**Kick-off: 400 W AC servo motor with keyless timing pulley**

Our customer builds belt-driven transfer modules for a large packaging-machine manufacturer, which reopens the contract every year. One motor type must therefore serve its belt modules and, with the pulley off, its coupling-driven ones. We need 20,000 a year.

**Output and supply**
- 400 W: 1.3 N m continuous at 3000 rpm, 2.9 N m peak, 4500 rpm top speed. The continuous rating applies in 40 °C air on a 250 x 250 x 6 mm plate.
- The existing 200 V class amplifier puts pulses of up to 400 V between phases. It supplies 5 V for position feedback and reads it over one RS-485 pair. Its harness takes a four-way power plug and a nine-way feedback plug.
- Belt position must resolve to 0.05 mm.
- The axes are horizontal, so no holding brake is needed.

**Interfaces**
- 60 mm square flange, pilot 50 h7 and 3 mm high, four M5 screws on a 70 mm circle.
- Plain shaft 14 h6, ending 30 mm from the mounting face.
- S3M belt, 15 mm wide, moving 120 mm per turn. Its centre runs no more than 22 mm from the mounting face.
- Fitters change pulleys on site with hand tools and must not mark the shaft.

**Loads and life**
- 245 N radially at the belt and 98 N along the shaft, either way.
- Bearings last 10,000 h at 3000 rpm under both loads.

**Room, mass and environment**
- At most 140 mm behind the mounting face and 45 mm in front.
- The bay is 70 mm square and open on one side for the leads. There, nothing rigid on the motor's body may reach more than 70 mm from the shaft axis.
- At most 1.8 kg with pulley.
- IP44, except at the shaft opening, which lies inside a dry belt guard.

We are a motor maker with our own metalworking and moulding. Our tooth cutters have involute profiles only. Assembly is by hand at jigs, about 85 motors a day, with no time for fitting or shimming.

---

**What the belt and the amplifier ask for**

At 120 mm per turn the belt's pitch radius is 19.1 mm. Rated torque pulls 1.3 / 0.0191 = 68 N and peak torque 152 N, so the 245 N radial load leaves room for belt tension. The S3M pitch of 3 mm gives 40 teeth. Resolving 0.05 mm needs 2400 counts a turn. Insulation must suit 400 V between phases, not the 200 V on the label.

**Fitting the torque inside a 60 mm square**

The body is 59 mm across its flats. One option is to leave the laminated core bare, which gives it the full width. But then the joints between 104 sheets would have to be sealed for IP44. I put the core in a thin aluminium frame instead: a 54 mm bore leaves 2.5 mm of wall at the flats, which also carries heat to the flange.

The rotor is 24.3 mm across and the core 52 mm long. Rated torque needs a gap shear of 1.3 / (2π x 0.01215² x 0.052) = 27 kPa. That is high for a motor without a fan, so I use sintered NdFeB rings and a 0.35 mm air gap.

A solid core would have to be wound by a needle passing through 1.6 mm slot openings, and the needle's lane would stay empty of copper. I link twelve teeth by 0.55 mm hinges instead. The bonded stack opens out, each tooth takes 53 turns of 0.63 mm wire in layers, and the stack rolls shut. At 2.8 A and 1.5 ohm a phase the copper loss is 3 x 2.8² x 1.5 = 35 W cold, and about 48 W with the winding hot.

At 4500 rpm the back-EMF between two lines is √3 x 1.3 x 471 / (3 x 2.8) = 126 V. That leaves the 200 V amplifier room for resistance and inductance.

**Holding the core by a shrink fit**

The core is 54.09 mm across and is shrunk into the frame. With core limits of +0.06/-0.02 and a JS6 bore, interference runs from 0.06 to 0.16 mm. Heating the frame by 180 K opens it by 54 x 23e-6 x 180 = 0.22 mm, so every core drops in. At 100 °C aluminium outgrows steel by about 0.05 mm, which leaves at least 0.01 mm of grip. The small key only turns the phase wires to their window.

Four M3 x 92 screws run from the rear bracket through grooves in the frame into the front flange. Separate screws at each end would double the screws and tapped holes.

**Keeping 400 V apart**

A connector inside would make the power lead replaceable, but only 5.5 mm is free between the potted winding and the bearing retainer. I solder the three phase wires into a connection ring and pot the joints. Their 1.2 mm holes lie 2 x 15.5 x sin 10° - 1.2 = 4.2 mm apart, edge to edge. The wires leave through a window into a terminal box on the back flat, where the earth wire has its own screw on bare frame metal.

**Shaft, bearings and the optical gap**

The belt load acts 25.8 mm beyond the centre of the front bearing, and the bearings are 87.3 mm apart. The front one carries 245 x 113.1 / 87.3 = 317 N and the rear 72 N. Bending at the front journal is 6.3 N m, or 19 MPa on 15 mm of C45. Even tripled by a sharp step, that is far below the roughly 250 MPa the steel bears in rotating bending. A 6202 sits in front and a 6000 behind.

The encoder disc runs 0.35 mm from its detector, so the bearing beside it is fixed. With the front bearing fixed, a 60 K rise would move the disc against its detector by 87 x (23 - 12)e-6 x 60 = 0.06 mm. The front bearing floats under a 98 N wave washer.

That washer adds to rearward thrust, which makes the rear bearing the shorter-lived one. Its equivalent load is 0.56 x 72 + 1.5 x 196 = 334 N. With a 4.6 kN rating it lasts (4600 / 334)³ x 10⁶ / 180,000 = 14,500 h.

**Reading position**

A glass disc with 1000 lines gives 4000 counts, or 0.03 mm of belt. Two dowels set the detector over its tracks. The disc's brass hub is turned to match the magnet poles with a tube spanner, through a 13 mm hole in the live main board. One screw then locks it. No shims are planned, but it isn't shown that the 0.35 mm gap covers the bearing's play and the tolerances of bracket, board, detector and hub. That sum must set the hub's length before release.

**A pulley that comes off cleanly**

Set screws would hold the torque but dent the 14 h6 shaft. A shrunk pulley would not come off with hand tools. I use a slit taper bush with six M4 screws.

At 1.2 N m each screw pulls 1.2 / (0.2 x 0.004) = 1500 N. With a 1:8 taper and friction of 0.15 the grip is 9000 / 0.2125 x 0.15 x 0.007 = 44 N m, less the effort of closing the bush. I count on 30 N m until it is tested. Two of the same screws jack the bush off.

The cone presses on the pulley with about 70 MPa, which makes about 105 MPa of hoop stress, more at tapped holes only 1 mm from the cone. That decides for C45 over aluminium. The peak at those holes is still to be worked out; if the webs yield, the screw circle must widen.

**Processes at 20,000 a year**

- The frame is a sawn extrusion, bored in one chucking so that core seat and end registers line up.
- Front flange and rear bracket are die-cast A380 with turned seats, so their pockets have draft.
- Two million laminations a year pay for a progressive die.
- Insulators, cover, terminal box and clamps are moulded.
- Shaft, hub, bush and pulley are turned. The teeth are cut with a bought S3M hob, as our involute cutters can't make the belt's arc-shaped grooves.
- Bearings, magnets, code disc, wire, plugs and most screws are bought.

**Leads, assembly and service**

Both leads leave on the open side. Each passes through a rubber grommet squeezed by a clamp, with a ferrule behind it to take pulls.

The core is wound, potted and tested before it meets the hot frame. Neither bearing passes the 25 mm stator bore, so the front bearing and flange go in with the rotor, guided by a jig. The rear bracket follows, then terminal box, encoder and cover. The pulley and the leads' plugs go on last. Lifting the cover gives access to the encoder and its lead.

**Check against the brief**

- Continuous and peak torque: estimated at 2.8 A and 6.8 A; to be tested.
- Heat: the winding is estimated to stay under 110 °C on the given plate; to be tested.
- 4500 rpm: met on voltage by calculation; to be tested under load.
- Amplifier, plugs and 400 V: provided for; insulation to be tested on every motor.
- Resolution: met, 0.03 mm.
- Flange, pilot, shaft and belt travel: met, with 60 mm square, 50 h7 x 3, four holes on 70 mm, 14 h6 ending at 30 mm, and 40 x 3 = 120 mm. The belt centre is at 19.3 mm, of 22 allowed.
- Couplings: with the pulley off, 27 mm of plain shaft stand clear of the pilot.
- Radial and axial load: met by calculation. An outward thrust of 98 N just cancels the washer's preload, so the disc may then shift within the bearing's play, toward its detector; whether the gap allows that stays open.
- Bearing life: met by calculation, 14,500 h.
- Length: met, 126 mm of 140 behind and 38.6 mm of 45 in front.
- Bay: met, 60.2 mm at the cover's band. On the lead side the clamp reaches 53.6 mm from the axis and the rubber grommet 58.5 mm.
- Mass: estimated at 1.57 kg; to be weighed.
- IP44: gaskets and sealant provided; to be tested.
- Pulley change: met, with a hex key on a torque driver and no marks from screws. The bush presses on the shaft with about 80 MPa, too little to dent C45.
- No brake: none fitted.
- 20,000 a year by hand at jigs: planned for; cycle times to be tested.

Weak spots I accept, except the last, which is unresolved:

- The phase wires are potted in, so of the power lead only the plug can be replaced.
- The steel pulley and bush add about 0.5 x 0.15 kg x (1.87² + 0.7²) cm² = 0.3 kg cm², more than the rotor's estimated 0.18.
- The pulley depends on that one bought hob: flanks from our involute cutters would depart from the belt's groove by an estimated 0.05 mm. Belt wear still needs a test.
- The shrink fit has little in reserve when the loosest pair runs hot. Cold, the ends of the frame's screw grooves are estimated to yield slightly, once. The torque it holds hot, after that yield, must be calculated before release; if it is below 2.9 N m, the frame needs more wall at the grooves and a tighter fit.

design.py (build123d, millimetres) builds the pieces and their assembly, and ends with product, the parts list, where each made piece names the folder of its shop programs. Its other words: bodies: what moves as one, the first standing still; joins: how the copies of a body hold; joints: a tree, each at 0 in the pose drawn; flexible: thin and springy; cables: drawn only; order: each copy with the way it comes from, and how far; show: about six seconds of the product at work; stands: false if it is held, hung or bolted down; mounted: what a wall, door or bench holds; set: formed after fitting; in_place: wound, tied or threaded where it sits; carries: the load of its use; yearly: how many are made in a year; spec: the ratings, loads, sizes and flows of such a product; drives: what moves each axis; tools: tool points with their payload; tolerances: datums, sizes and fits that matter, by piece. Part 1 of 2:

FILE: design.py
"""AC servo motor, 400 W, 60 mm frame, with a keyless timing pulley. It stands on its encoder cover, shaft up, leads toward +y."""
from functools import cache
from math import cos, pi, radians, sin, tan

from build123d import *


# ---------------------------------------------------------------- the stack, from the floor up
COVER_H = 31.7
GASKET_GAP = 0.8
BRACKET_PLATE = 3.5
FRAME_L = 80
FLANGE_H = 10
FRAME_Z = COVER_H + GASKET_GAP + BRACKET_PLATE
FLANGE_Z = FRAME_Z + FRAME_L
MOUNT_Z = FLANGE_Z + FLANGE_H

# ---------------------------------------------------------------- outline shared by cover, bracket, frame and flange
SIDE, FLAT, RECESS_R, EDGE_R = 59, 38, 8, 0.7
DRAFT = 1
CORE_DRAFT, CAST_R = 3, 0.8  # cored pockets of the castings
MOULD_R = 0.6  # inside corners of the mouldings
LEAD_IN = 0.3
SEAT_LEAD_IN = 0.5
SLIP = 0.02  # play of a spigot in its register
BEARING_GRIP = 0.004  # k5 journals; both bearings have C3 clearance, of which 0.002 to 0.02 remains
CLEAR = {2: 2.2, 2.5: 2.9, 3: 3.4}  # clearance holes
PITCH = {2: 0.4, 2.5: 0.45, 3: 0.5, 4: 0.7}
BODY_SCREW_X, BODY_SCREW_Y = 15.4, 24.6
BODY_SCREW_L, COVER_SCREW_L, LONG_SCREW_THREAD = 92, 40, 15
COVER_SCREW_X, COVER_SCREW_Y = 25.5, 16
BODY_SCREWS = [(i * BODY_SCREW_X, j * BODY_SCREW_Y) for i, j in ((1, 1), (-1, 1), (-1, -1), (1, -1))]
COVER_SCREWS = [(i * COVER_SCREW_X, j * COVER_SCREW_Y) for i, j in ((1, 1), (-1, 1), (-1, -1), (1, -1))]

# ---------------------------------------------------------------- front flange: 60 mm servo face, pilot 50 h7, 4 x M5 on a 70 circle
FLANGE_SIDE, EAR_T, EAR_R = 60, 7.5, 3
PILOT_D, PILOT_H = 50, 3
MOUNT_PCD, MOUNT_HOLE = 70, 5.8
SHAFT_HOLE = 15
SPIGOT_H = 2
FLANGE_POCKETS = (20.5, 24.5, 10.5, 4, 3)  # inner and outer radius, depth, number and width of the ribs
LOBE_CORE_D, LOBE_CORE_DEPTH, BOLT_LEAD_DEPTH = 3.6, 7, 3  # cored holes in the thick corners
WAVE_GAP = 2  # working height of the wave washer

# ---------------------------------------------------------------- frame
FRAME_BORE, FRONT_REGISTER = 54, 53
KEYWAY_W, KEYWAY_R = 2.3, 27.8
COVER_THREAD = 9
POWER_LEAD_Z = 45
WINDOW_W, WINDOW_H, WINDOW_R, WINDOW_Z = 10.4, 7.2, 2.1, 42.3  # for the phase wires
EARTH_X, EARTH_Z = 11, 52.5  # earth screw on the back flat, on bare metal

# ---------------------------------------------------------------- stator: 12 hinged teeth, 8 poles
SLOTS = 12
LAMINATION_T, LAMINATIONS = 0.5, 104
CORE_L = LAMINATION_T * LAMINATIONS
CORE_Z, CORE_TURN = 54, 15  # height, and angle of the keyed tooth
SHRINK = 0.09  # the frame goes on at 200 C, and still grips when the motor is hot
CORE_D, CORE_BORE = FRAME_BORE + SHRINK, 25
TOOTH_W, TOOTH_TIP, TOOTH_ROOT, SLOT_OPENING, SLOT_R = 3.6, 13.2, 23.8, 1.6, 0.3
HINGE_W, HINGE_HOLE = 0.55, 0.8  # the web that links two teeth, and the relief inside it
PARTING_CUT = 0.02  # drawn open, though a sheared cut has no width and its faces bear on each other
HINGE_R = CORE_D / 2 - HINGE_W - HINGE_HOLE / 2
KEY_W, KEY_R = 2, 27.6
PEG_R, PEG_D, PEG_L, PEG_HOLE = 25.3, 1.4, 2, 1.5
INSULATOR_D, INSULATOR_GAP, INSULATOR_T, INSULATOR_H = 52.4, 0.4, 1.5, 7
INSULATOR_WALL = (1.1, 3, 5.6)  # behind the coil, and the seat of the connection ring: thickness, from, to
SADDLE_H, SADDLE_R, HORN_H, POST_H, POST_W = 2.2, 0.5, 4.2, 4.3, 5
TERMINAL_R, TERMINAL_PITCH, TERMINAL_D, TERMINAL_KNURL, TERMINAL_SUNK, TERMINAL_OUT = 24.9, 3, 0.8, 0.03, 2.6, 0.5
LINER_T, LINER_R, LINER_LAP, LINER_PLAY = 0.2, 0.2, 2, 0.02
LINER_L = CORE_L + 2 * INSULATOR_T
# Five layers of 14, 14, 12, 8 and 5 turns make 1.5 ohm a phase, and 1.3 N m at 2.8 A with the magnets at 100 C. The copper loss is
# then 36 W cold and 48 W hot, and on a 250 x 250 x 6 plate in air of 40 C the winding stays under 110 C, within class B.
TURNS, WIRE, WIRE_D, WRAP_TURNS = 53, 0.63, 0.69, 2  # the wire bare and over its enamel
POT_BORE, POT_PLAY, FRONT_POT_H, RING_COVER = 25.4, 0.2, 7.5, 1.2
RING_D, RING_BORE, BOARD_T, TERMINAL_HOLE = 52.4, 26.5, 1.6, 1  # connection ring
RING_Z = CORE_Z - INSULATOR_H - BOARD_T
PHASE_R, PHASE_ANGLES, PHASE_HOLE = 15.5, (100, 80, 60), 1.2  # plated holes for the phase wires, clear of the retainer's screws
PHASE_BEND_R, PHASE_FAN, PHASE_BUNDLE_R = 4.5, (-14, 22, 35), 0.8  # the wires bend out of the resin and draw together
SLEEVE_BORE, SLEEVE_D, SLEEVE_L = 3, 3.8, 16  # it keeps them off the window's edges
SLEEVE_Y, SLEEVE_Z, SLEEVE_TILT = 24.5, 40.6, 12  # its inner end, and its rise toward the power lead

# ---------------------------------------------------------------- bearings: bore, outside, width, inner ring's outside
FRONT_BEARING = (15, 35, 11, 21.4)  # 6202
REAR_BEARING = (10, 26, 8, 15.1)  # 6000
FRONT_BEARING_Z = FLANGE_Z - SPIGOT_H
FRONT_BEARING_TOP = FRONT_BEARING_Z + FRONT_BEARING[2]
REAR_PROUD = 0.2  # the ring stands above its seat, so that the retainer clamps it at any tolerance
REAR_BEARING_TOP = FRAME_Z + REAR_PROUD
REAR_BEARING_Z = REAR_BEARING_TOP - REAR_BEARING[2]
WAVE_D, WAVE_BORE, WAVE_T, WAVE_DRAWN, WAVES = 34.4, 27.6, 0.41, WAVE_GAP + 0.4, 3

# ---------------------------------------------------------------- rear bracket
DRUM_D, BRACKET_FLOOR, BRACKET_HOLE = 47, 3.2, 21
BRACKET_H = BRACKET_FLOOR + REAR_BEARING[2] - REAR_PROUD
BRACKET_Z = FRAME_Z - BRACKET_H
SPIGOT_BORE = 50
BRACKET_POCKETS = (16, 20.5, 8, 6, 5)  # as for the flange
CHANNEL_W, CHANNEL_DEPTH = 14, 1  # room for the header's solder joints
RETAINER_T, RETAINER_D, RETAINER_BORE, RETAINER_R, RETAINER_EAR = 2.5, 31, 21, 17, 9
BRACKET_THREAD = 6

# ---------------------------------------------------------------- shaft and rotor
SHAFT_D, SHAFT_OUT = 14, 30  # 14 h6, ends 30 from the mounting face
STUB_D, STUB_L, STUB_THREAD = 6, 6.5, 7.5
JOURNAL_SHORT = 0.3  # the rear journal ends inside its bearing, so that the hub clamps the ring
SHAFT_Z = REAR_BEARING_Z + JOURNAL_SHORT - STUB_L
SHAFT_L = MOUNT_Z + SHAFT_OUT - SHAFT_Z
NECK_D, COLLAR_D, COLLAR_L, YOKE_D = 13, 21, 2, 18
MAGNET_D, MAGNET_BORE, MAGNET_L, MAGNET_SKEW = 24, 18.1, CORE_L / 2, 7.5
ROTOR_D = 24.3  # over the banding: 0.35 of air gap

# ---------------------------------------------------------------- encoder
DETECTOR_T, DETECTOR_R, DETECTOR_EDGE, DETECTOR_W = 1, 23, 10, 32
DETECTOR_SCREW_R, DETECTOR_SCREW_ANGLES = 20.5, (240, 300)
DOWEL_D, DOWEL_L, DOWEL_R, DOWEL_ANGLES, DOWEL_PLAY = 2.5, 6, 18.25, (224, 316), 0.05  # they set the detector over its tracks
DOWEL_HOLE = DOWEL_D - 0.02  # a stock undersize reamer, so that every m6 pin is tight
TRACK_R = 14.5  # emitter, code track and detector
DISC_D, DISC_BORE, DISC_T, DISC_Z = 34, 10, 1, 21.75  # 0.35 from the detector's window
HUB_D, HUB_FLANGE_D, HUB_FLANGE_T, HUB_SPIGOT_L, HUB_END = 13, 17, 1.4, 3, 1.5
HUB_FLATS, HUB_FLAT_L = 8, 1.6  # for the tube spanner that sets the disc to the poles
HUB_Z = DISC_Z + DISC_T - HUB_SPIGOT_L
HUB_L = REAR_BEARING_Z - HUB_Z
HOLDER_Z, HOLDER_WALL, HOLDER_POST, HOLDER_LAP = 15, 1.5, 1.5, 2
SPANNER_HOLE = 13  # through main board and holder
HOLDER_BORE = DRUM_D + 0.3
HOLDER_SCREW_R, HOLDER_COLUMN = 21, 5.4
EMITTER = (4.7, 4.4, 5.8, 5.4, 2.1)  # TO-46 can: diameter, height, height over the lens, flange, radius of the lens
EMITTER_BORE, EMITTER_BOSS, EMITTER_BOSS_H, EMITTER_PITCH, EMITTER_HOLE = 4.8, 7, 5.5, 2.54, 0.9
HEADER_SIGNALS = ["+5V", "LAMP", "A", "B", "Z", "W", "V", "U", "GND"]
HEADER_R, HEADER_PINS, HEADER_PITCH, HEADER_W, HEADER_H = 20.3, len(HEADER_SIGNALS), 1.27, 2.2, 1.5
PIN_W, PIN_L, PIN_OUT, PIN_HOLE, PIN_GRIP = 0.4, 9, 0.4, 0.65, 0.02
FEMALE_H, FEMALE_DEPTH = 4.3, 3.6  # the socket on the main board
MAIN_D, MAIN_EDGE, MAIN_HOLE = 50, 15, 2.7
MAIN_Z = HOLDER_Z - BOARD_T
SOCKET = (9.5, 4.2, 4.2)  # JST GH, five ways, side entry: width, depth, height
SOCKET_Y, PLUG_OUT = MAIN_EDGE - 1, 2.3  # its mouth, and how far the plug stands out of it

# ---------------------------------------------------------------- cover, gasket and lead exits
BAND_H, BAND_PROUD, COVER_PROUD = 5, 0.6, 0.2
COVER_WALL = 2
POCKET_H, POCKET_R, WASHER_T = 3.5, 3.7, 0.5
COLUMN_R, STOP_R, HEAD_ROOM_D, HEAD_ROOM_H = 3.8, 2.6, 6.2, 3.2
GASKET_T, GASKET_PROUD, GASKET_BORE = 1, 0.3, 51  # squeezed by a fifth
GASKET_LIP = (18, 1.6, 2.5)  # length, width, height
ENCODER_LEAD_Z = 9
LEAD_D = 6
CORE_WIRE_D = 1.3  # 0.5 mm2 in etched ETFE, 600 V, 150 C
LEAD_HOLE = 9  # passes the encoder lead's inner plug and its ferrule
GROMMET_BORE, GROMMET_D, GROMMET_H = LEAD_D - 0.5, 11.4, 5  # it overfills the clamp's cup by a ninth
GROMMET_NECK, GROMMET_NECK_D, GROMMET_TAIL, GROMMET_TAIL_D = 2.5, 8.7, 6, 7.8  # on the lead they swell to fill their holes
FERRULE_D, FERRULE_L = 8.4, 3  # crimped on the jacket, and too large for the clamp's hole
CLAMP_SPAN, CLAMP_W, CLAMP_T, CLAMP_CUP, CLAMP_DEPTH, CLAMP_TOP, CLAMP_HOLE = 22, 16.5, 3, 11.9, 4.3, 1.8, 8.1
BOX_W, BOX_H, BOX_R, BOX_DEPTH, BOX_Z, BOX_RIB, BOX_EYE = 37, 22, 3, 18, 47.2, 1, 8.6  # terminal box over window and earth screw
BOSS_W, BOSS_L, BOSS_PILOT, BOSS_DEPTH, BOSS_CORE = 6.6, 9, 2.3, 7.5, 3  # blind bosses for the clamp on the cover

# ---------------------------------------------------------------- pulley for an S3M belt, 15 wide, and its taper bush
TEETH, BELT_PITCH, PITCH_LINE, GROOVE_DEPTH = 40, 3, 0.38, 1.11
PULLEY_D = round(TEETH * BELT_PITCH / pi - 2 * PITCH_LINE, 2)
GROOVE_W, FLANK_R, TIP_R, GROOVE_R = 1.95, 1.98, 0.28, 0.15  # S3M groove: its arc flanks are centred on the pitch line
TEETH_Z, TEETH_L = 137.3, 16
PULLEY_HUB_D, LOWER_HUB, UPPER_HUB = 30.5, 2.2, 3.5
PULLEY_Z, PULLEY_L = TEETH_Z - LOWER_HUB, LOWER_HUB + TEETH_L + UPPER_HUB
SHOULDER_D, STAKE_D, STAKE_H = 33, 33.8, 0.4
RIM_D, RIM_T, RIM_FLAT_D, RIM_FLARE = 42, 1, 37.6, 10
BUSH_D, BUSH_T, BUSH_GAP = 30, 3, 0.8
BUSH_Z = PULLEY_Z + PULLEY_L + BUSH_GAP
BUSH_SCREWS, BUSH_PCD, BUSH_HOLE = 6, 23, 4.3
BUSH_STEP_D, BUSH_STEP, HUB_RECESS_D = 28.6, 4, 28.8  # the flange goes on down into the hub, and is 7 thick in all
TAPER_D, TAPER_L, TAPER, TAPER_ROOM = 17, 13, 1 / 8, 1.2  # tolerances take up 0.6 of the gap at most
SLIT_W, SLIT_SAW_D, SLIT_END = 0.8, 50, 1
PULLEY_THREAD = 9.8

# ---------------------------------------------------------------- plugs: Mini-Universal MATE-N-LOK, 4.14 pitch
WAY_PITCH, SILO, SILO_L, PLUG_BODY_L = 4.14, 3.6, 10, 13
HOOD_L, HOOD_W, HOOD_H, HOOD_NECK_W, HOOD_NECK_L, HOOD_GRIP = 20, 18.5, 21, 11.5, 7, 2.5
HOOD_SCREW_X, HOOD_SCREW_Z, HOOD_SCREW_SUNK = 3, 5.5, 1.2
PLUG_AT, PLUG_YAW, PLUG_PITCH, PLUG_ROLL = (82.7, 70.5, 20.6), -52, 19, 27
POWER_PLUG_AT = (43, 90)


def polar(radius, angle):
    return radius * cos(radians(angle)), radius * sin(radians(angle))


def lean(height, angle=DRAFT):
    return height * tan(radians(angle))


RETAINER_SCREWS = [polar(RETAINER_R, 120 * k) for k in range(3)]
DETECTOR_SCREWS = [polar(DETECTOR_SCREW_R, angle) for angle in DETECTOR_SCREW_ANGLES]
HOLDER_SCREWS = [(HOLDER_SCREW_R, 0), (-HOLDER_SCREW_R, 0)]
CLAMP_SCREWS = [(CLAMP_SPAN / 2, 0), (-CLAMP_SPAN / 2, 0)]
BACK_SCREWS = [*CLAMP_SCREWS, (EARTH_X, POWER_LEAD_Z - EARTH_Z)]
DOWELS = [polar(DOWEL_R, angle) for angle in DOWEL_ANGLES]
MOUNT_HOLES = [polar(MOUNT_PCD / 2, 45 + 90 * k) for k in range(4)]
BUSH_HOLES = [polar(BUSH_PCD / 2, 30 + 360 / BUSH_SCREWS * k) for k in range(BUSH_SCREWS)]
JACK_HOLES = [polar(BUSH_PCD / 2, angle) for angle in (0, 180)]
SLOT_PITCH = 360 / SLOTS
TEETH_AT = [Rot(0, 0, CORE_TURN + k * SLOT_PITCH) for k in range(SLOTS)]
TOOTH_TERMINALS = [(TERMINAL_R, side * TERMINAL_PITCH / 2) for side in (-1, 1)]
TERMINALS = [tuple((tooth * Pos(x, y)).position)[:2] for tooth in TEETH_AT for x, y in TOOTH_TERMINALS]
PHASE_PADS = [polar(PHASE_R, angle) for angle in PHASE_ANGLES]
HEADER_HOLES = [((k - (HEADER_PINS - 1) / 2) * HEADER_PITCH, -HEADER_R) for k in range(HEADER_PINS)]
EMITTER_HOLES = [(side * EMITTER_PITCH / 2, -TRACK_R) for side in (-1, 1)]
ON_FLOOR = (Align.CENTER, Align.CENTER, Align.MIN)


# ---------------------------------------------------------------- shared sketches and features
def outline(z, proud=0.0):
    """The body's outline at height z: a square with four rounded corner recesses, offset outward by proud."""
    with BuildSketch(Plane.XY.offset(z)) as sketch:
        Rectangle(SIDE + 2 * proud, FLAT + 2 * proud)
        Rectangle(FLAT + 2 * proud, SIDE + 2 * proud)
        corners = sketch.vertices().sort_by_distance((0, 0, 0))
        fillet(corners[:4], RECESS_R - proud)
        fillet(sketch.vertices().sort_by_distance((0, 0, 0))[-8:], EDGE_R + max(proud, 0))
    return sketch.sketch


def half_section(points):
    """A profile of (radius, height) points, to be revolved about z."""
    with BuildSketch(Plane.XZ) as sketch:
        with BuildLine():
            Polyline(*points, close=True)
        make_face()
    return sketch.sketch


def pockets(inner, outer, depth, ribs, rib_width, stock=0.0):
    """The cores of a ring of pockets between radial ribs; they rise from z = 0, or from below it by the stock."""
    with BuildPart() as cores:
        with BuildSketch() as sketch:
            Circle(outer)
            Circle(inner, mode=Mode.SUBTRACT)
            with PolarLocations((inner + outer) / 2, ribs):
                Rectangle(outer - inner + 2, rib_width, mode=Mode.SUBTRACT)
            fillet(sketch.vertices(), 2 * CAST_R)
        extrude(amount=depth, taper=CORE_DRAFT)
        fillet(cores.edges().group_by(Axis.Z)[-1], CAST_R)
        if stock:
            extrude(sketch.sketch, amount=-stock, taper=-CORE_DRAFT)
    return cores.part


def core_pin(d, depth):
    with BuildPart() as pin:
        Cone(d / 2, d / 2 - lean(depth, CORE_DRAFT), depth, align=ON_FLOOR)
        fillet(pin.edges().group_by(Axis.Z)[-1], CAST_R)
    return pin.part


def blind_thread(d, depth):
    """The tool for a blind tapped hole that goes down from z = 0: thread, three more pitches of tap drill, drill point."""
    core, drilled = (d - PITCH[d]) / 2, depth + 3 * PITCH[d]
    with BuildPart() as tool:
        revolve(half_section([(0, 0), (d / 2, 0), (d / 2, -depth), (core, -depth), (core, -drilled), (0, -drilled - lean(core, 20))]), Axis.Z)
    return tool.part


def ring(bore, outside, height):
    with BuildPart() as part:
        with BuildSketch():
            Circle(outside / 2)
            Circle(bore / 2, mode=Mode.SUBTRACT)
        extrude(amount=height)
    return part.part


def slot_middle(x, short=0.0):
    """Beside the tooth on +x, the y of a line that runs so much short of the slot's middle."""
    return lean(x, SLOT_PITCH / 2) - short / cos(radians(SLOT_PITCH / 2))


def slot_outline():
    """The slot whose middle lies along +x. Its teeth have parallel sides, and stand square to their tips and yokes."""
    mouth = CORE_BORE / 2 - 1
    half = [(mouth, slot_middle(mouth, SLOT_OPENING / 2)), (TOOTH_TIP, slot_middle(TOOTH_TIP, SLOT_OPENING / 2)), (TOOTH_TIP, TOOTH_W / 2),
            (TOOTH_ROOT, TOOTH_W / 2), (TOOTH_ROOT, slot_middle(TOOTH_ROOT))]
    half = [Vector(point).rotate(Axis.Z, -SLOT_PITCH / 2) for point in half]
    with BuildSketch() as slot:
        Polygon(*half, *[(point.X, -point.Y) for point in half[-2::-1]], align=None)
        fillet(slot.vertices().filter_by(lambda v: abs(v.Y) > SLOT_OPENING), SLOT_R)
    return slot.sketch


def key(radius, width):
    """The key, or its keyway, on +x."""
    with BuildSketch() as sketch:
        with Locations((radius - 1.5, 0)):
            RectangleRounded(3, width, 0.4)
    return sketch.sketch


# ---------------------------------------------------------------- housing
FRONT_SEAT_D, FRONT_SEAT_Z = FRONT_BEARING[1] + SLIP, FRONT_BEARING_TOP + WAVE_GAP - FLANGE_Z
FLANGE_TOP = FLANGE_H + PILOT_H
FRONT_SPIGOT_D, REAR_SPIGOT_D = FRONT_REGISTER - SLIP, FRAME_BORE - SLIP
REAR_SEAT_D = REAR_BEARING[1] + SLIP / 2


def flange_plate(stock=0.0):
    """The square plate with its four ears, and the given machining stock on both faces."""
    with BuildPart() as plate:
        with BuildSketch(Plane.XY.offset(FLANGE_H + stock)):
            RectangleRounded(FLANGE_SIDE + 2 * lean(stock), FLANGE_SIDE + 2 * lean(stock), EAR_R + lean(stock))
        extrude(amount=-FLANGE_H - 2 * stock, taper=DRAFT)
        with BuildSketch(Plane.XY.offset(FLANGE_H - EAR_T)):  # the body's corner recesses run on up to the ears
            with GridLocations(FLAT + SIDE / 2, FLAT + SIDE / 2, 2, 2):
                RectangleRounded(SIDE / 2, SIDE / 2, RECESS_R)
        extrude(amount=-EAR_T, taper=-DRAFT, mode=Mode.SUBTRACT)
        for places, depth in ((BODY_SCREWS, BOLT_LEAD_DEPTH), ([(y, x) for x, y in BODY_SCREWS], LOBE_CORE_DEPTH)):
            with Locations(*[(x, y, -stock) for x, y in places]):
                add(core_pin(LOBE_CORE_D + 2 * lean(stock, CORE_DRAFT), depth + stock), mode=Mode.SUBTRACT)
    return plate.part


def make_front_flange():
    """z = 0 is the face that sits on the frame."""
    with BuildPart() as flange:
        add(flange_plate())
        with Locations((0, 0, FLANGE_H)):
            Cylinder(PILOT_D / 2, PILOT_H, align=ON_FLOOR)
        chamfer(flange.edges().group_by(Axis.Z)[-1], SEAT_LEAD_IN)
        with Locations((0, 0, -SPIGOT_H)):
            Cylinder(FRONT_SPIGOT_D / 2, SPIGOT_H, align=ON_FLOOR)
        chamfer(flange.edges().group_by(Axis.Z)[0], SEAT_LEAD_IN)
        seat, hole = FRONT_SEAT_D / 2, SHAFT_HOLE / 2
        revolve(half_section([(0, -SPIGOT_H), (seat + SEAT_LEAD_IN, -SPIGOT_H), (seat, SEAT_LEAD_IN - SPIGOT_H), (seat, FRONT_SEAT_Z),
                              (hole, FRONT_SEAT_Z), (hole, FLANGE_TOP), (0, FLANGE_TOP)]), Axis.Z, mode=Mode.SUBTRACT)
        with Locations((0, 0, -SPIGOT_H)):
            add(pockets(*FLANGE_POCKETS), mode=Mode.SUBTRACT)
        with Locations(*MOUNT_HOLES):
            Hole(MOUNT_HOLE / 2)
        with Locations(*[(x, y, FLANGE_H) for x, y in BODY_SCREWS]):
            CounterSinkHole(3 / 2, 3 / 2 + LEAD_IN, counter_sink_angle=90)
    return flange.part


def grooves(width):
    """A round-ended groove from the bore out to each body screw."""
    with BuildSketch() as sketch:
        for x, y in BODY_SCREWS:
            SlotCenterPoint((0.9 * x, 0.9 * y), (x, y), width)
    return sketch.sketch


def frame_section(bore):
    """The extruded section: four grooves for the body screws and a keyway open into the bore."""
    with BuildSketch() as sketch:
        add(outline(0))
        Circle(bore / 2, mode=Mode.SUBTRACT)
        add(grooves(CLEAR[3]), mode=Mode.SUBTRACT)
        add(key(KEYWAY_R, KEYWAY_W), rotation=CORE_TURN, mode=Mode.SUBTRACT)
    return sketch.sketch


CORE_STOP = CORE_Z + CORE_L - FRAME_Z  # the core's shoulder, from the frame's rear end


def make_frame():
    """z = 0 is the rear end."""
    with BuildPart() as frame:
        extrude(frame_section(FRONT_REGISTER), amount=FRAME_L)
        rear, front = FRAME_BORE / 2, FRONT_REGISTER / 2
        revolve(half_section([(0, 0), (rear + SEAT_LEAD_IN, 0), (rear, SEAT_LEAD_IN), (rear, CORE_STOP), (front, CORE_STOP),
                              (front, FRAME_L - SEAT_LEAD_IN), (front + SEAT_LEAD_IN, FRAME_L), (0, FRAME_L)]), Axis.Z, mode=Mode.SUBTRACT)
        with Locations(*[Location((x, y, 0), (180, 0, 0)) for x, y in COVER_SCREWS]):
            add(blind_thread(3, COVER_THREAD), mode=Mode.SUBTRACT)
        with BuildSketch(Plane((0, SIDE / 2, POWER_LEAD_Z - FRAME_Z), (1, 0, 0), (0, 1, 0))):  # under the terminal box
            with Locations((0, POWER_LEAD_Z - WINDOW_Z)):
                RectangleRounded(WINDOW_W, WINDOW_H, WINDOW_R)
            with Locations(*BACK_SCREWS):
                Circle(3 / 2)
        extrude(amount=-SIDE / 4, mode=Mode.SUBTRACT)
    return frame.part


def make_rear_bracket():
    """z = 0 is the face that carries the encoder."""
    with BuildPart() as bracket:
        extrude(outline(BRACKET_H), amount=-BRACKET_PLATE, taper=DRAFT)
        drum, spigot, top = DRUM_D / 2, REAR_SPIGOT_D / 2, BRACKET_H + SPIGOT_H
        revolve(half_section([(0, 0), (drum - SEAT_LEAD_IN, 0), (drum, SEAT_LEAD_IN), (drum, BRACKET_H), (0, BRACKET_H)]), Axis.Z)
        revolve(half_section([(SPIGOT_BORE / 2, BRACKET_H), (spigot, BRACKET_H), (spigot, top - SEAT_LEAD_IN),
                              (spigot - SEAT_LEAD_IN, top), (SPIGOT_BORE / 2, top)]), Axis.Z)
        seat, hole = REAR_SEAT_D / 2, BRACKET_HOLE / 2
        revolve(half_section([(0, 0), (hole, 0), (hole, BRACKET_FLOOR), (seat, BRACKET_FLOOR), (seat, BRACKET_H - LEAD_IN),
                              (seat + LEAD_IN, BRACKET_H), (0, BRACKET_H)]), Axis.Z, mode=Mode.SUBTRACT)
        with Locations(Location((0, 0, BRACKET_H), (180, 0, 0))):
            add(pockets(*BRACKET_POCKETS), mode=Mode.SUBTRACT)
        with BuildSketch():
            Rectangle(CHANNEL_W, DRUM_D, align=(Align.CENTER, Align.MAX))
        extrude(amount=CHANNEL_DEPTH, taper=CORE_DRAFT, mode=Mode.SUBTRACT)
        with Locations(*BODY_SCREWS, *COVER_SCREWS):
            Hole(CLEAR[3] / 2)
        with Locations(*[(x, y, BRACKET_H) for x, y in RETAINER_SCREWS]):
            add(blind_thread(2.5, BRACKET_THREAD), mode=Mode.SUBTRACT)
        with Locations(*DOWELS):
            Hole(DOWEL_HOLE / 2)
        for d, places in ((2.5, HOLDER_SCREWS), (2, DETECTOR_SCREWS)):
            with Locations(*[Location((x, y, 0), (180, 0, 0)) for x, y in places]):
                add(blind_thread(d, BRACKET_THREAD), mode=Mode.SUBTRACT)
    return bracket.part


def retainer_outline():
    with BuildSketch() as sketch:
        Circle(RETAINER_D / 2)
        with PolarLocations(RETAINER_R / 2, 3):
            SlotCenterToCenter(RETAINER_R, RETAINER_EAR)
        fillet(sketch.vertices().filter_by(lambda v: abs(Vector(v).length - RETAINER_D / 2) < 0.01), 1.5)
    return sketch.sketch


def make_bearing_retainer():
    with BuildPart() as retainer:
        extrude(retainer_outline(), amount=RETAINER_T)
        Hole(RETAINER_BORE / 2)
        with Locations(*RETAINER_SCREWS):
            Hole(CLEAR[2.5] / 2)
    return retainer.part


def cover_room():
    """The room inside the cover, which leaves a screw column in four corners and two bosses behind the lead clamp"""
    proud = COVER_PROUD + lean(BAND_H) - COVER_WALL
    with BuildPart() as room:
        with BuildSketch(Plane.XY.offset(COVER_H)):
            Rectangle(SIDE + 2 * proud, SIDE + 2 * proud)
        extrude(amount=COVER_WALL - COVER_H, taper=DRAFT)
        fillet(room.edges().group_by(Axis.Z)[0], MOULD_R)
        extrude(outline(COVER_H, proud), amount=COVER_WALL - COVER_H, taper=DRAFT, mode=Mode.INTERSECT)
        extrude(corner_blocks(COVER_H, COLUMN_R), amount=COVER_WALL - COVER_H, taper=-DRAFT / 2, mode=Mode.SUBTRACT)
        extrude(corner_blocks(COVER_WALL, POCKET_R + COVER_WALL), amount=POCKET_H, taper=DRAFT, mode=Mode.SUBTRACT)
        with BuildSketch(Plane.XY.offset(COVER_WALL)):
            with Locations(*[(x, SIDE / 2) for x, _ in CLAMP_SCREWS]):
                RectangleRounded(BOSS_W, 2 * BOSS_L, MOULD_R)
        extrude(amount=ENCODER_LEAD_Z + BOSS_W / 2 - COVER_WALL, taper=DRAFT, mode=Mode.SUBTRACT)
    return room.part


def make_encoder_cover():
    """z = 0 is the outside of its end wall."""
    band_z = COVER_H - BAND_H
    with BuildPart() as cover:
        extrude(outline(COVER_H, BAND_PROUD), amount=-BAND_H, taper=DRAFT)
        extrude(outline(band_z, COVER_PROUD), amount=-band_z, taper=DRAFT)
        add(cover_room(), mode=Mode.SUBTRACT)
        extrude(corner_blocks(0, POCKET_R), amount=POCKET_H, taper=DRAFT, mode=Mode.SUBTRACT)  # pockets for the screw heads
        with BuildSketch(Plane.XY.offset(COVER_H)):  # stops that limit the gasket's squeeze
            add(outline(0, GASKET_PROUD))
            add(corner_blocks(0, STOP_R), mode=Mode.INTERSECT)
        extrude(amount=GASKET_GAP)
        shank = COVER_H + GASKET_GAP - POCKET_H
        with Locations(*[(x, y, POCKET_H) for x, y in COVER_SCREWS]):
            Cone(CLEAR[3] / 2 + lean(shank, DRAFT / 2), CLEAR[3] / 2, shank, align=ON_FLOOR, mode=Mode.SUBTRACT)
        with BuildSketch(Plane.XY.offset(COVER_H)):  # room for the heads of the body screws
            with Locations(*BODY_SCREWS):
                Circle(HEAD_ROOM_D / 2)
        extrude(amount=-HEAD_ROOM_H, taper=DRAFT, mode=Mode.SUBTRACT)
        add(cover_lead_holes(), mode=Mode.SUBTRACT)
    return cover.part


def corner_blocks(z, radius):
    """Four blocks that reach from the given radius round each cover screw out past the corner beside it."""
    size = 20
    with BuildSketch(Plane.XY.offset(z)) as sketch:
        with GridLocations(2 * (COVER_SCREW_X - radius) + size, 2 * (COVER_SCREW_Y - radius) + size, 2, 2):
            RectangleRounded(size, size, radius)
    return sketch.sketch


def cover_lead_holes(reach=1):
    """Exit of the encoder lead, blind holes for its clamp, and a blind pocket that cores out each boss"""
    outside = Plane((0, SIDE / 2 + reach, ENCODER_LEAD_Z), (1, 0, 0), (0, 1, 0))
    with BuildPart() as holes:
        with BuildSketch(outside):
            Circle(LEAD_HOLE / 2)
        extrude(amount=-reach - COVER_WALL - 1)
        with BuildSketch(outside):
            with Locations(*CLAMP_SCREWS):
                Circle(BOSS_PILOT / 2)
                with Locations((0, ENCODER_LEAD_Z - COVER_WALL - BOSS_CORE / 2 - MOULD_R)):
                    Circle(BOSS_CORE / 2)
        extrude(amount=-reach - BOSS_DEPTH)
    return holes.part


def make_gasket():
    """Drawn at its free thickness. It runs outside the body screws and inside the cover screws."""
    with BuildPart() as gasket:
        with BuildSketch():
            add(outline(0, GASKET_PROUD))
            add(corner_blocks(0, STOP_R + 0.2), mode=Mode.SUBTRACT)
            Circle(GASKET_BORE / 2, mode=Mode.SUBTRACT)
            add(grooves(HEAD_ROOM_D), mode=Mode.SUBTRACT)
        extrude(amount=GASKET_T)
        length, width, height = GASKET_LIP
        with BuildSketch():  # four lips seat it in the cover's mouth
            with PolarLocations(SIDE / 2 + COVER_PROUD - COVER_WALL - width / 2, 4):
                RectangleRounded(width, length, 0.5)
        extrude(amount=-height, taper=5)
    return gasket.part


def make_lead_clamp():
    """A cup that squeezes the grommet against the wall and round the jacket; z = 0 lies on the wall."""
    with BuildPart() as clamp:
        with BuildSketch():
            RectangleRounded(CLAMP_SPAN + 8, CLAMP_W, 3)
        extrude(amount=CLAMP_T, taper=DRAFT)
        with BuildSketch(Plane.XY.offset(CLAMP_T)):
            Circle(CLAMP_W / 2 - MOULD_R - 0.15)
        extrude(amount=CLAMP_DEPTH + CLAMP_TOP - CLAMP_T, taper=DRAFT)
        fillet(clamp.edges(Select.LAST).group_by(Axis.Z)[0], MOULD_R)
        fillet(clamp.edges().group_by(Axis.Z)[-1], 1)
        with BuildSketch():
            Circle(CLAMP_CUP / 2)
        extrude(amount=CLAMP_DEPTH, taper=DRAFT, mode=Mode.SUBTRACT)
        fillet(clamp.edges(Select.LAST).group_by(Axis.Z)[-1], MOULD_R / 2)
        Hole(CLAMP_HOLE / 2)
        with Locations(*CLAMP_SCREWS):
            Hole(CLEAR[3] / 2)
    return clamp.part


def make_grommet():
    """Drawn at its free size; z = 0 lies on the wall."""
    bore, neck, head, tail, top = GROMMET_BORE / 2, GROMMET_NECK_D / 2, GROMMET_D / 2, GROMMET_TAIL_D / 2, GROMMET_H + GROMMET_TAIL
    with BuildPart() as grommet:
        revolve(half_section([(bore, -GROMMET_NECK), (neck - LEAD_IN, -GROMMET_NECK), (neck, LEAD_IN - GROMMET_NECK), (neck, 0), (head, 0), (head, GROMMET_H),
                              (tail, GROMMET_H), (tail - LEAD_IN / 2, top), (bore, top)]), Axis.Z)
    return grommet.part


def make_lead_ferrule():
    """As crimped. It lies behind the grommet, so that a pull on the lead goes into the clamp."""
    return ring(LEAD_D, FERRULE_D, FERRULE_L)


def box_outline(z, inset=0.0):
    """The terminal box's outline; the origin lies on the lead."""
    with BuildSketch(Plane.XY.offset(z)) as sketch:
        with Locations((0, POWER_LEAD_Z - BOX_Z)):
            RectangleRounded(BOX_W - 2 * inset, BOX_H - 2 * inset, BOX_R - inset)
    return sketch.sketch


def box_columns(z, d, rib):
    """Two columns round the clamp screws, each with a rib out to the side wall."""
    with BuildSketch(Plane.XY.offset(z)) as sketch:
        with Locations(*CLAMP_SCREWS):
            Circle(d / 2)
        with GridLocations((BOX_W + CLAMP_SPAN) / 2, 0, 2, 1):
            Rectangle((BOX_W - CLAMP_SPAN) / 2, rib)
    return sketch.sketch


def box_room():
    depth = BOX_DEPTH - GASKET_GAP - COVER_WALL
    with BuildPart() as room:
        extrude(box_outline(GASKET_GAP, COVER_WALL), amount=depth, taper=DRAFT)
        fillet(room.edges().group_by(Axis.Z)[-1], MOULD_R)
        extrude(box_columns(GASKET_GAP, 2 * COLUMN_R, BOX_RIB), amount=depth, taper=-DRAFT / 2, mode=Mode.SUBTRACT)
    return room.part


def make_terminal_box():
    """z = 0 lies on the frame. It is threaded on the power lead with grommet and clamp, and slides up once the earth lug is screwed down"""
    with BuildPart() as box:
        extrude(box_outline(GASKET_GAP), amount=BOX_DEPTH - GASKET_GAP, taper=DRAFT)
        add(box_room(), mode=Mode.SUBTRACT)
        with Locations(*CLAMP_SCREWS):
            Cylinder(STOP_R, GASKET_GAP, align=ON_FLOOR)  # stops that limit the gasket's squeeze
            Cone(CLEAR[3] / 2 + lean(BOX_DEPTH, DRAFT / 2), CLEAR[3] / 2, BOX_DEPTH, align=ON_FLOOR, mode=Mode.SUBTRACT)
        Hole(LEAD_HOLE / 2)
    return box.part


def make_box_gasket():
    """Drawn at its free thickness; its eyes sit on the box's stops"""
    with BuildPart() as gasket:
        with BuildSketch():
            add(box_outline(0))
            add(box_outline(0, COVER_WALL), mode=Mode.SUBTRACT)
            add(box_columns(0, BOX_EYE, 2 * COLUMN_R))
            with Locations(*CLAMP_SCREWS):
                Circle(STOP_R, mode=Mode.SUBTRACT)
        extrude(amount=GASKET_T)
    return gasket.part


# ---------------------------------------------------------------- stator
def core_outline():
    """The key turns the phase wires to the frame's window."""
    with BuildSketch() as sketch:
        Circle(CORE_D / 2)
        add(key(KEY_R, KEY_W))
    return sketch.sketch


def make_lamination():
    """Twelve T-shaped segments, sheared apart but for eleven hinges at the rim; the twelfth is notched right through.
    The bonded stack is opened out at its hinges, wound with the teeth standing apart, and rolled shut again round a mandrel."""
    with BuildPart() as lamination:
        with BuildSketch():
            add(core_outline())
            Circle(CORE_BORE / 2, mode=Mode.SUBTRACT)
            with PolarLocations(PEG_R, SLOTS):
                Circle(PEG_HOLE / 2, mode=Mode.SUBTRACT)
            with PolarLocations(0, SLOTS, start_angle=SLOT_PITCH / 2):
                add(slot_outline(), mode=Mode.SUBTRACT)
                Rectangle(HINGE_R, PARTING_CUT, align=(Align.MIN, Align.CENTER), mode=Mode.SUBTRACT)
            with PolarLocations(HINGE_R, SLOTS, start_angle=SLOT_PITCH / 2):
                Circle(HINGE_HOLE / 2, mode=Mode.SUBTRACT)
            with PolarLocations(HINGE_R, 1, start_angle=-SLOT_PITCH / 2):
                Rectangle(2 * HINGE_HOLE, HINGE_HOLE, align=(Align.MIN, Align.CENTER), mode=Mode.SUBTRACT)
        extrude(amount=LAMINATION_T)
    return lamination.part


def insulator_plan(z, start, end, width):
    """A band across the tooth on +x, within the insulator's bore and rim."""
    with BuildSketch(Plane.XY.offset(z)) as sketch:
        Circle(INSULATOR_D / 2)
        Circle(CORE_BORE / 2, mode=Mode.SUBTRACT)
        with Locations(((start + end) / 2, 0)):
            Rectangle(end - start, width, mode=Mode.INTERSECT)
    return sketch.sketch


@cache
def make_end_insulator():
    """For one end of the tooth on +x; z = 0 lies on the core. The coil bends over its saddle, between horn and wall."""
    thickness, start, end = INSULATOR_WALL
    with BuildPart() as insulator:
        extrude(insulator_plan(0, TOOTH_ROOT, CORE_D, 2 * slot_middle(TOOTH_ROOT, INSULATOR_GAP / 2)), amount=INSULATOR_T)
        extrude(insulator_plan(0, 0, TOOTH_TIP, 2 * slot_middle(TOOTH_TIP, SLOT_OPENING / 2)), amount=HORN_H, taper=DRAFT / 2)
        extrude(insulator_plan(INSULATOR_T, TOOTH_ROOT, CORE_D, POST_W), amount=POST_H - INSULATOR_T)
        with BuildSketch(Plane.XY.offset(INSULATOR_T)):
            with Locations(*[(TOOTH_ROOT + thickness / 2, side * (start + end) / 2) for side in (-1, 1)]):
                Rectangle(thickness, end - start)
        extrude(amount=INSULATOR_H - INSULATOR_T, taper=DRAFT / 2)
        with BuildSketch(Plane.YZ.offset(TOOTH_TIP - LINER_T)) as saddle:
            Rectangle(TOOTH_W, SADDLE_H, align=(Align.CENTER, Align.MIN))
            fillet(saddle.vertices().group_by(Axis.Y)[-1], SADDLE_R)
        extrude(amount=TOOTH_ROOT - TOOTH_TIP + 2 * LINER_T)
        with Locations((PEG_R, 0, -PEG_L)):
            Cylinder(PEG_D / 2, PEG_L, align=ON_FLOOR)
        chamfer(insulator.edges().group_by(Axis.Z)[0], LEAD_IN)
        with Locations(*[(x, y, POST_H) for x, y in TOOTH_TERMINALS]):
            Hole(TERMINAL_D / 2, TERMINAL_SUNK)
    return insulator.part


TERMINAL_L = INSULATOR_H - POST_H + TERMINAL_SUNK + BOARD_T + TERMINAL_OUT


@cache
def make_terminal_pin():
    """z = 0 is its free tip. The four crests of its knurl cut their own way into the insulator."""
    with BuildPart() as pin:
        Cylinder(TERMINAL_D / 2, TERMINAL_L, align=ON_FLOOR)
        chamfer(pin.edges().filter_by(GeomType.CIRCLE), TERMINAL_D / 4)
        with BuildSketch(Plane.XY.offset(TERMINAL_L - TERMINAL_D / 2)):
            RegularPolygon(TERMINAL_D / 2 + TERMINAL_KNURL, 4, rotation=45)
        extrude(amount=TERMINAL_D - TERMINAL_SUNK)
    return pin.part


OUTER_FLAP, INNER_FLAP = (LINER_PLAY + LINER_T) / 2, 1.5 * (LINER_PLAY + LINER_T)  # their middles, short of the slot's middle
LINER_FROM, LINER_TO, LINER_Y = TOOTH_TIP + LINER_T / 2, TOOTH_ROOT - LINER_T / 2, (TOOTH_W + LINER_T) / 2
LAP_FROM = LINER_FROM + LINER_T + LINER_R
LINER_PATH = [(LAP_FROM + LINER_LAP, slot_middle(LAP_FROM + LINER_LAP, INNER_FLAP)), (LINER_FROM, slot_middle(LINER_FROM, INNER_FLAP)), (LINER_FROM, LINER_Y),
              (LINER_TO, LINER_Y), (LINER_TO, slot_middle(LINER_TO, OUTER_FLAP)), (LAP_FROM, slot_middle(LAP_FROM, OUTER_FLAP))]


@cache
def make_slot_liner():
    """Creased film on the +y side of the tooth on +x. After winding its two flaps are folded over each other, so that it shuts the
    coil side in, against the iron and against the next phase."""
    with BuildPart() as liner:
        with BuildSketch():
            with BuildLine():
                FilletPolyline(*LINER_PATH, radius=LINER_R + LINER_T / 2)
            trace(line_width=LINER_T)
        extrude(amount=LINER_L)
    return liner.part


@cache
def make_coil():
    """Round the tooth on +x, with both ends wrapped round their pins; z = 0 is the middle of the core."""
    skin = LINER_T / 2 + LINER_PLAY
    start, end, side, step = LINER_FROM + skin, LINER_TO - skin, LINER_Y + skin, LAP_FROM + LINER_LAP
    with BuildPart() as coil:
        with BuildSketch(mode=Mode.PRIVATE) as section:
            Polygon((start, side), (end, side), *[(x, slot_middle(x, flap + skin)) for x, flap in
                                                 ((end, OUTER_FLAP), (step + WIRE_D, OUTER_FLAP), (step, INNER_FLAP), (start, INNER_FLAP))], align=None)
            ends = section.vertices().group_by(Axis.X)
            fillet(ends[0] + ends[-1], WIRE_D / 2)
        with BuildLine(Plane.YZ.offset(start), mode=Mode.PRIVATE) as half_turn:
            end_z = CORE_L / 2 + SADDLE_H
            FilletPolyline((side, 0), (side, end_z), (-side, end_z), (-side, 0), radius=SADDLE_H - INSULATOR_T)
        sweep(section.sketch, half_turn.wire())
        mirror(about=Plane.XY)
        with BuildSketch(Plane.XY.offset(-CORE_L / 2 - POST_H)):
            with Locations(*TOOTH_TERMINALS):
                Circle(TERMINAL_D / 2 + WIRE_D)
                Rectangle(TERMINAL_R - end + WIRE_D, WIRE_D, align=(Align.MAX, Align.CENTER))
                Circle(TERMINAL_D / 2, mode=Mode.SUBTRACT)
        extrude(amount=-WRAP_TURNS * WIRE_D)
    return coil.part


FLIP = Rot(180, 0, 0)
COIL_PLACES = [Pos(0, 0, CORE_Z + CORE_L / 2) * tooth for tooth in TEETH_AT]
LINER_PLACES = [place * side * Pos(0, 0, -LINER_L / 2) for side in (Pos(), FLIP) for place in COIL_PLACES]
INSULATOR_PLACES = [place * end * Pos(0, 0, CORE_L / 2) for end in (Pos(), FLIP) for place in COIL_PLACES]
TERMINAL_PLACES = [Pos(x, y, RING_Z - TERMINAL_OUT) for x, y in TERMINALS]


def potting(outside, low, high):
    """Resin round the coil ends, at its height in the motor. It is cast before the core meets the frame, in a split mould with a
    mandrel in the bore. What runs on into the slots is not drawn"""
    with BuildPart() as resin:
        with Locations((0, 0, low)):
            add(ring(POT_BORE, outside - POT_PLAY, high - low))
        with Locations(*INSULATOR_PLACES):
            add(make_end_insulator(), mode=Mode.SUBTRACT)
        with Locations(*COIL_PLACES):
            add(make_coil(), mode=Mode.SUBTRACT)
    return resin.part


def make_front_potting():
    return potting(FRONT_REGISTER, CORE_Z + CORE_L + INSULATOR_T, CORE_Z + CORE_L + FRONT_POT_H)


def make_rear_potting():
    """It also buries the connection ring and every soldered joint; the insulated phase wires leave through a split bung in the mould."""
    with BuildPart() as resin:
        add(potting(FRAME_BORE, RING_Z - RING_COVER, CORE_Z - INSULATOR_T))
        with Locations((0, 0, RING_Z)):
            add(ring_blank(), mode=Mode.SUBTRACT)
        with Locations(*TERMINAL_PLACES):
            add(make_terminal_pin(), mode=Mode.SUBTRACT)
        with Locations(*[(x, y, RING_Z - RING_COVER) for x, y in PHASE_PADS]):
            Cylinder(CORE_WIRE_D / 2, RING_COVER, align=ON_FLOOR, mode=Mode.SUBTRACT)
    return resin.part

def ring_blank():
    """Its tab lies in line with the core's key, and shares the keyway of mould and frame."""
    with BuildPart() as blank:
        with BuildSketch() as plan:
            Circle(RING_D / 2)
            add(key(KEY_R, KEY_W), rotation=CORE_TURN)
            fillet(plan.vertices().filter_by(lambda v: abs(Vector(v).length - RING_D / 2) < 0.01 and v.Y > 1), 0.5)
            Circle(RING_BORE / 2, mode=Mode.SUBTRACT)
        extrude(amount=BOARD_T)
    return blank.part


def make_connection_ring():
    with BuildPart() as board:
        add(ring_blank())
        for places, hole in ((TERMINALS, TERMINAL_HOLE), (PHASE_PADS, PHASE_HOLE)):
            with Locations(*places):
                Hole(hole / 2)
    return board.part


def make_window_sleeve():
    """z = 0 is its inner end. It is captive between the spread of the phase wires and the power lead's jacket."""
    return ring(SLEEVE_BORE, SLEEVE_D, SLEEVE_L)


LUG_T, LUG_L, LUG_BARREL_Z = 0.8, 9, 1.7  # ring terminal 1.25-3


def make_earth_lug():
    """Its barrel points to -y."""
    with BuildPart() as lug:
        with BuildSketch():
            Circle(2.75)
            Rectangle(3, LUG_L, align=(Align.CENTER, Align.MAX))
            Circle(1.6, mode=Mode.SUBTRACT)
        extrude(amount=LUG_T)
        with BuildSketch(Plane.XZ.offset(LUG_L / 2)):
            with Locations((0, LUG_BARREL_Z)):
                Circle(1.6)
                Circle(0.85, mode=Mode.SUBTRACT)
        extrude(amount=LUG_L / 2)
    return lug.part


LOCK_WASHER_T = 0.4


def make_earth_washer():
    """Serrated lock washer, as pressed flat."""
    with BuildPart() as washer:
        with BuildSketch():
            Circle(3)
            Circle(1.6, mode=Mode.SUBTRACT)
            with PolarLocations(3, 9):
                Rectangle(1.4, 0.3, mode=Mode.SUBTRACT)
        extrude(amount=LOCK_WASHER_T)
    return washer.part


# ---------------------------------------------------------------- rotor and bearings
SHAFT_STEPS = [  # diameter and upper end of each step, from the rear end
    (STUB_D - SLIP, STUB_L),
    (REAR_BEARING[0] + BEARING_GRIP, REAR_BEARING_TOP - SHAFT_Z),
    (NECK_D, CORE_Z - COLLAR_L - SHAFT_Z),
    (COLLAR_D, CORE_Z - SHAFT_Z),
    (YOKE_D, FRONT_BEARING_Z - SHAFT_Z),
    (FRONT_BEARING[0] + BEARING_GRIP, FRONT_BEARING_TOP + WAVE_GAP / 2 - SHAFT_Z),
    (SHAFT_D, SHAFT_L),
]
CENTRE_D = 3  # centre hole in the output end


def make_shaft():
    """z = 0 is the rear end."""
    with BuildPart() as shaft:
        start = 0
        for d, end in SHAFT_STEPS:
            with Locations((0, 0, start)):
                Cylinder(d / 2, end - start, align=ON_FLOOR)
            start = end
        corners = [max(face.edges(), key=lambda e: e.radius) for face in shaft.faces().filter_by(Plane.XY)]
        chamfer(corners, LEAD_IN)
        with Locations(Rot(180, 0, 0)):
            add(blind_thread(3, STUB_THREAD), mode=Mode.SUBTRACT)
        revolve(half_section([(0, SHAFT_L), (CENTRE_D / 2, SHAFT_L), (0, SHAFT_L - lean(CENTRE_D / 2, 60))]), Axis.Z, mode=Mode.SUBTRACT)
    return shaft.part


def make_magnet_ring():
    """It is bonded and banded unmagnetised. One fixture then gives both rings their eight poles, with the skew between them."""
    with BuildPart() as magnet:
        add(ring(MAGNET_BORE, MAGNET_D, MAGNET_L))
        chamfer(magnet.edges().filter_by(GeomType.CIRCLE), LEAD_IN)
    return magnet.part


def make_magnet_banding():
    return ring(MAGNET_D, ROTOR_D, CORE_L)


def inner_ring(bore, outside, width, shoulder):
    return ring(bore, shoulder, width)


def outer_ring(bore, outside, width, shoulder):
    """Balls, cage and shields are drawn as one with it"""
    with BuildPart() as part:
        add(ring(shoulder + 0.4, outside, width))
        chamfer(part.edges().filter_by(GeomType.CIRCLE).group_by(SortBy.RADIUS)[-1], LEAD_IN)
    return part.part


def make_front_inner_ring():
    return inner_ring(*FRONT_BEARING)


def make_front_outer_ring():
    return outer_ring(*FRONT_BEARING)


def make_rear_inner_ring():
    return inner_ring(*REAR_BEARING)


def make_rear_outer_ring():
    return outer_ring(*REAR_BEARING)


def make_wave_washer():
    """z = 0 is its middle. It is 4.6 high when free, and is drawn only 0.2 into the bearing and 0.2 into the flange"""
    rise = (WAVE_DRAWN - WAVE_T) / 2
    with BuildPart() as washer:
        with BuildLine() as rims:
            for d in (WAVE_BORE, WAVE_D):
                Spline(*[(*polar(d / 2, a), rise * cos(radians(WAVES * a)) - WAVE_T / 2) for a in range(0, 360, 10)], periodic=True)
        add(Solid.extrude(Face.make_surface_from_curves(*rims.edges()), (0, 0, WAVE_T)))
    return washer.part


# ---------------------------------------------------------------- encoder
HUB_SPIGOT_D = DISC_BORE - 0.1  # the disc is centred on its track before the glue sets


def make_disc_hub():
    """z = 0 lies under the screw's head; the other end clamps the rear bearing's inner ring."""
    spigot, body, bore, back = HUB_SPIGOT_D / 2, HUB_D / 2, STUB_D / 2, HUB_SPIGOT_L + HUB_FLANGE_T
    with BuildPart() as hub:
        revolve(half_section([(CLEAR[3] / 2, 0), (spigot - LEAD_IN, 0), (spigot, LEAD_IN), (spigot, HUB_SPIGOT_L), (HUB_FLANGE_D / 2, HUB_SPIGOT_L),
                              (HUB_FLANGE_D / 2, back), (body, back), (body, HUB_L - LEAD_IN), (body - LEAD_IN, HUB_L), (bore + LEAD_IN, HUB_L),
                              (bore, HUB_L - LEAD_IN), (bore, HUB_END), (CLEAR[3] / 2, HUB_END)]), Axis.Z)
        with BuildSketch():
            Circle(body)
            Rectangle(HUB_D, HUB_FLATS, mode=Mode.SUBTRACT)
        extrude(amount=HUB_FLAT_L, mode=Mode.SUBTRACT)
    return hub.part


def make_code_disc():
    return ring(DISC_BORE, DISC_D, DISC_T)


def make_encoder_holder():
    """Dust cup, emitter pocket and carrier of the main board; z = 0 lies on that board."""
    seat, floor = BRACKET_Z - HOLDER_Z, HOLDER_POST + HOLDER_WALL
    top = seat + HOLDER_LAP
    with BuildPart() as holder:
        with BuildSketch(Plane.XY.offset(top)):
            Circle(HOLDER_BORE / 2 + HOLDER_WALL)
        extrude(amount=HOLDER_POST - top, taper=DRAFT)
        fillet(holder.edges().group_by(Axis.Z)[0], 1.5 * MOULD_R)
        with BuildPart(mode=Mode.SUBTRACT) as hollow:
            with BuildSketch(Plane.XY.offset(top)):
                Circle(HOLDER_BORE / 2)
            extrude(amount=floor - top, taper=DRAFT)
            fillet(hollow.edges().group_by(Axis.Z)[0], MOULD_R)
            with BuildSketch(Plane.XY.offset(seat)):  # two screw columns and a third foot, all on the bracket's face
                with PolarLocations(HOLDER_SCREW_R + HOLDER_COLUMN / 2, 2):
                    SlotCenterToCenter(HOLDER_COLUMN, HOLDER_COLUMN)
                with Locations((0, HOLDER_BORE / 2)):
                    SlotCenterToCenter(HOLDER_COLUMN, HOLDER_WALL, rotation=90)
            extrude(amount=floor - seat, taper=-DRAFT, mode=Mode.SUBTRACT)
        with BuildSketch(Plane.XY.offset(floor)):
            with Locations((0, -TRACK_R)):
                Circle(EMITTER_BOSS / 2)
        extrude(amount=EMITTER_BOSS_H - floor, taper=DRAFT)
        fillet(holder.edges(Select.LAST).group_by(Axis.Z)[0], MOULD_R)
        with BuildSketch():  # posts on top of the board
            with Locations(*HOLDER_SCREWS):
                Circle(HOLDER_COLUMN / 2)
            with Locations((0, MAIN_EDGE - 3)):
                Circle(HOLDER_WALL)
        extrude(amount=HOLDER_POST)
        with BuildSketch():
            Circle(SPANNER_HOLE / 2)
            with Locations((0, -HEADER_R)):
                RectangleRounded(HEADER_PINS * HEADER_PITCH + 1, HEADER_W + 0.8, 0.5)
        extrude(amount=floor, mode=Mode.SUBTRACT)
        for bore, places, height in ((CLEAR[2.5], HOLDER_SCREWS, seat), (EMITTER_BORE, [(0, -TRACK_R)], EMITTER_BOSS_H)):
            with Locations(*places):
                Cone(bore / 2, bore / 2 + lean(height, DRAFT / 2), height, align=ON_FLOOR, mode=Mode.SUBTRACT)
    return holder.part


def make_detector_board():
    with BuildPart() as board:
        with BuildSketch():
            Circle(DETECTOR_R)
            with Locations((0, -DETECTOR_EDGE)):
                Rectangle(DETECTOR_W, DETECTOR_R, align=(Align.CENTER, Align.MAX), mode=Mode.INTERSECT)
        extrude(amount=DETECTOR_T)
        with Locations(*DETECTOR_SCREWS):
            Hole(CLEAR[2] / 2)
        with Locations(*DOWELS):
            Hole((DOWEL_D + DOWEL_PLAY) / 2)
        with Locations(*HEADER_HOLES):
            Hole(PIN_HOLE / 2)
    return board.part


def make_main_board():
    with BuildPart() as board:
        with BuildSketch():
            Circle(MAIN_D / 2)
            with Locations((0, MAIN_EDGE)):
                Rectangle(MAIN_D, MAIN_D, align=(Align.CENTER, Align.MIN), mode=Mode.SUBTRACT)
        extrude(amount=BOARD_T)
        Hole(SPANNER_HOLE / 2)
        with Locations(*HOLDER_SCREWS):
            Hole(MAIN_HOLE / 2)
        with Locations(*HEADER_HOLES):
            Hole(PIN_HOLE / 2)
        with Locations(*EMITTER_HOLES):
            Hole(EMITTER_HOLE / 2)
    return board.part


def make_dowel():
    with BuildPart() as dowel:
        Cylinder(DOWEL_D / 2, DOWEL_L, align=ON_FLOOR)
        chamfer(dowel.edges().filter_by(GeomType.CIRCLE), DOWEL_D / 10)
    return dowel.part


def make_emitter():
    """A point source under a glass lens, its flange on z = 0. The parallel beam blurs the 0.091 line pitch by 0.02 at the detector's die."""
    can, can_h, height, flange, lens = EMITTER
    with BuildPart() as lamp:
        with Locations((0, 0, height - lens)):
            Sphere(lens)
        Cylinder(can / 2, can_h, align=ON_FLOOR)
        Cylinder(flange / 2, 0.4, align=ON_FLOOR)
        with BuildSketch():
            with GridLocations(EMITTER_PITCH, 0, 2, 1):
                Rectangle(0.5, 0.5)
        extrude(amount=-BOARD_T - 1)
    return lamp.part


def make_board_header():
    """The strip that carries the pins."""
    with BuildPart() as strip:
        with BuildSketch():
            Rectangle(HEADER_PINS * HEADER_PITCH, HEADER_W)
            with GridLocations(HEADER_PITCH, 0, HEADER_PINS, 1):
                Rectangle(PIN_W - PIN_GRIP, PIN_W - PIN_GRIP, mode=Mode.SUBTRACT)
        extrude(amount=HEADER_H)
    return strip.part


def make_header_pin():
    with BuildPart() as pin:
        Box(PIN_W, PIN_W, PIN_L, align=ON_FLOOR)
    return pin.part


def make_header_socket():
    """z = 0 lies on the main board, which plugs on and off with it."""
    with BuildPart() as socket:
        Box(HEADER_PINS * HEADER_PITCH + PIN_W, HEADER_W, FEMALE_H, align=ON_FLOOR)
        for z, side, amount, mode in ((0, PIN_W, -BOARD_T - PIN_OUT, Mode.ADD), (FEMALE_H, PIN_W - PIN_GRIP, -FEMALE_DEPTH, Mode.SUBTRACT)):
            with BuildSketch(Plane.XY.offset(z)):
                with GridLocations(HEADER_PITCH, 0, HEADER_PINS, 1):
                    Rectangle(side, side)
            extrude(amount=amount, mode=mode)
    return socket.part


def make_lead_socket():
    """z = 0 lies on the board, the mouth is at y = 0 and faces +y."""
    width, depth, height = SOCKET
    with BuildPart() as socket:
        Box(width, depth, height, align=(Align.CENTER, Align.MAX, Align.MIN))
        with Locations((0, 0, 0.6)):
            Box(width - 1.6, depth - 0.8, height - 1.2, align=(Align.CENTER, Align.MAX, Align.MIN), mode=Mode.SUBTRACT)
        with Locations((0, -1, height - 1)):  # window for the plug's catch
            Box(3, 1.6, 1, align=(Align.CENTER, Align.MAX, Align.MIN), mode=Mode.SUBTRACT)
    return socket.part


def make_lead_plug():
    """The plug on the inner end of the encoder lead, in the socket's coordinates."""
    width, depth, height = SOCKET
    roof = height - 0.6
    with BuildPart() as plug:
        with Locations((0, 0.8 - depth, 0.6)):
            Box(width - 1.6, depth - 0.8 + PLUG_OUT, roof - 0.6, align=(Align.CENTER, Align.MIN, Align.MIN))
        with BuildSketch(Plane.YZ):
            Polygon((-2.4, roof), (-1, roof), (-1, roof + 0.4), align=None)
        extrude(amount=1.3, both=True)
    return plug.part


# ---------------------------------------------------------------- pulley
TAPER_MOUTH = TAPER_D - BUSH_GAP * TAPER
TAPER_DEPTH = BUSH_STEP + TAPER_L - BUSH_GAP + TAPER_ROOM  # from the pulley's upper face
TAPER_FOOT = TAPER_MOUTH - (TAPER_DEPTH - BUSH_STEP) * TAPER
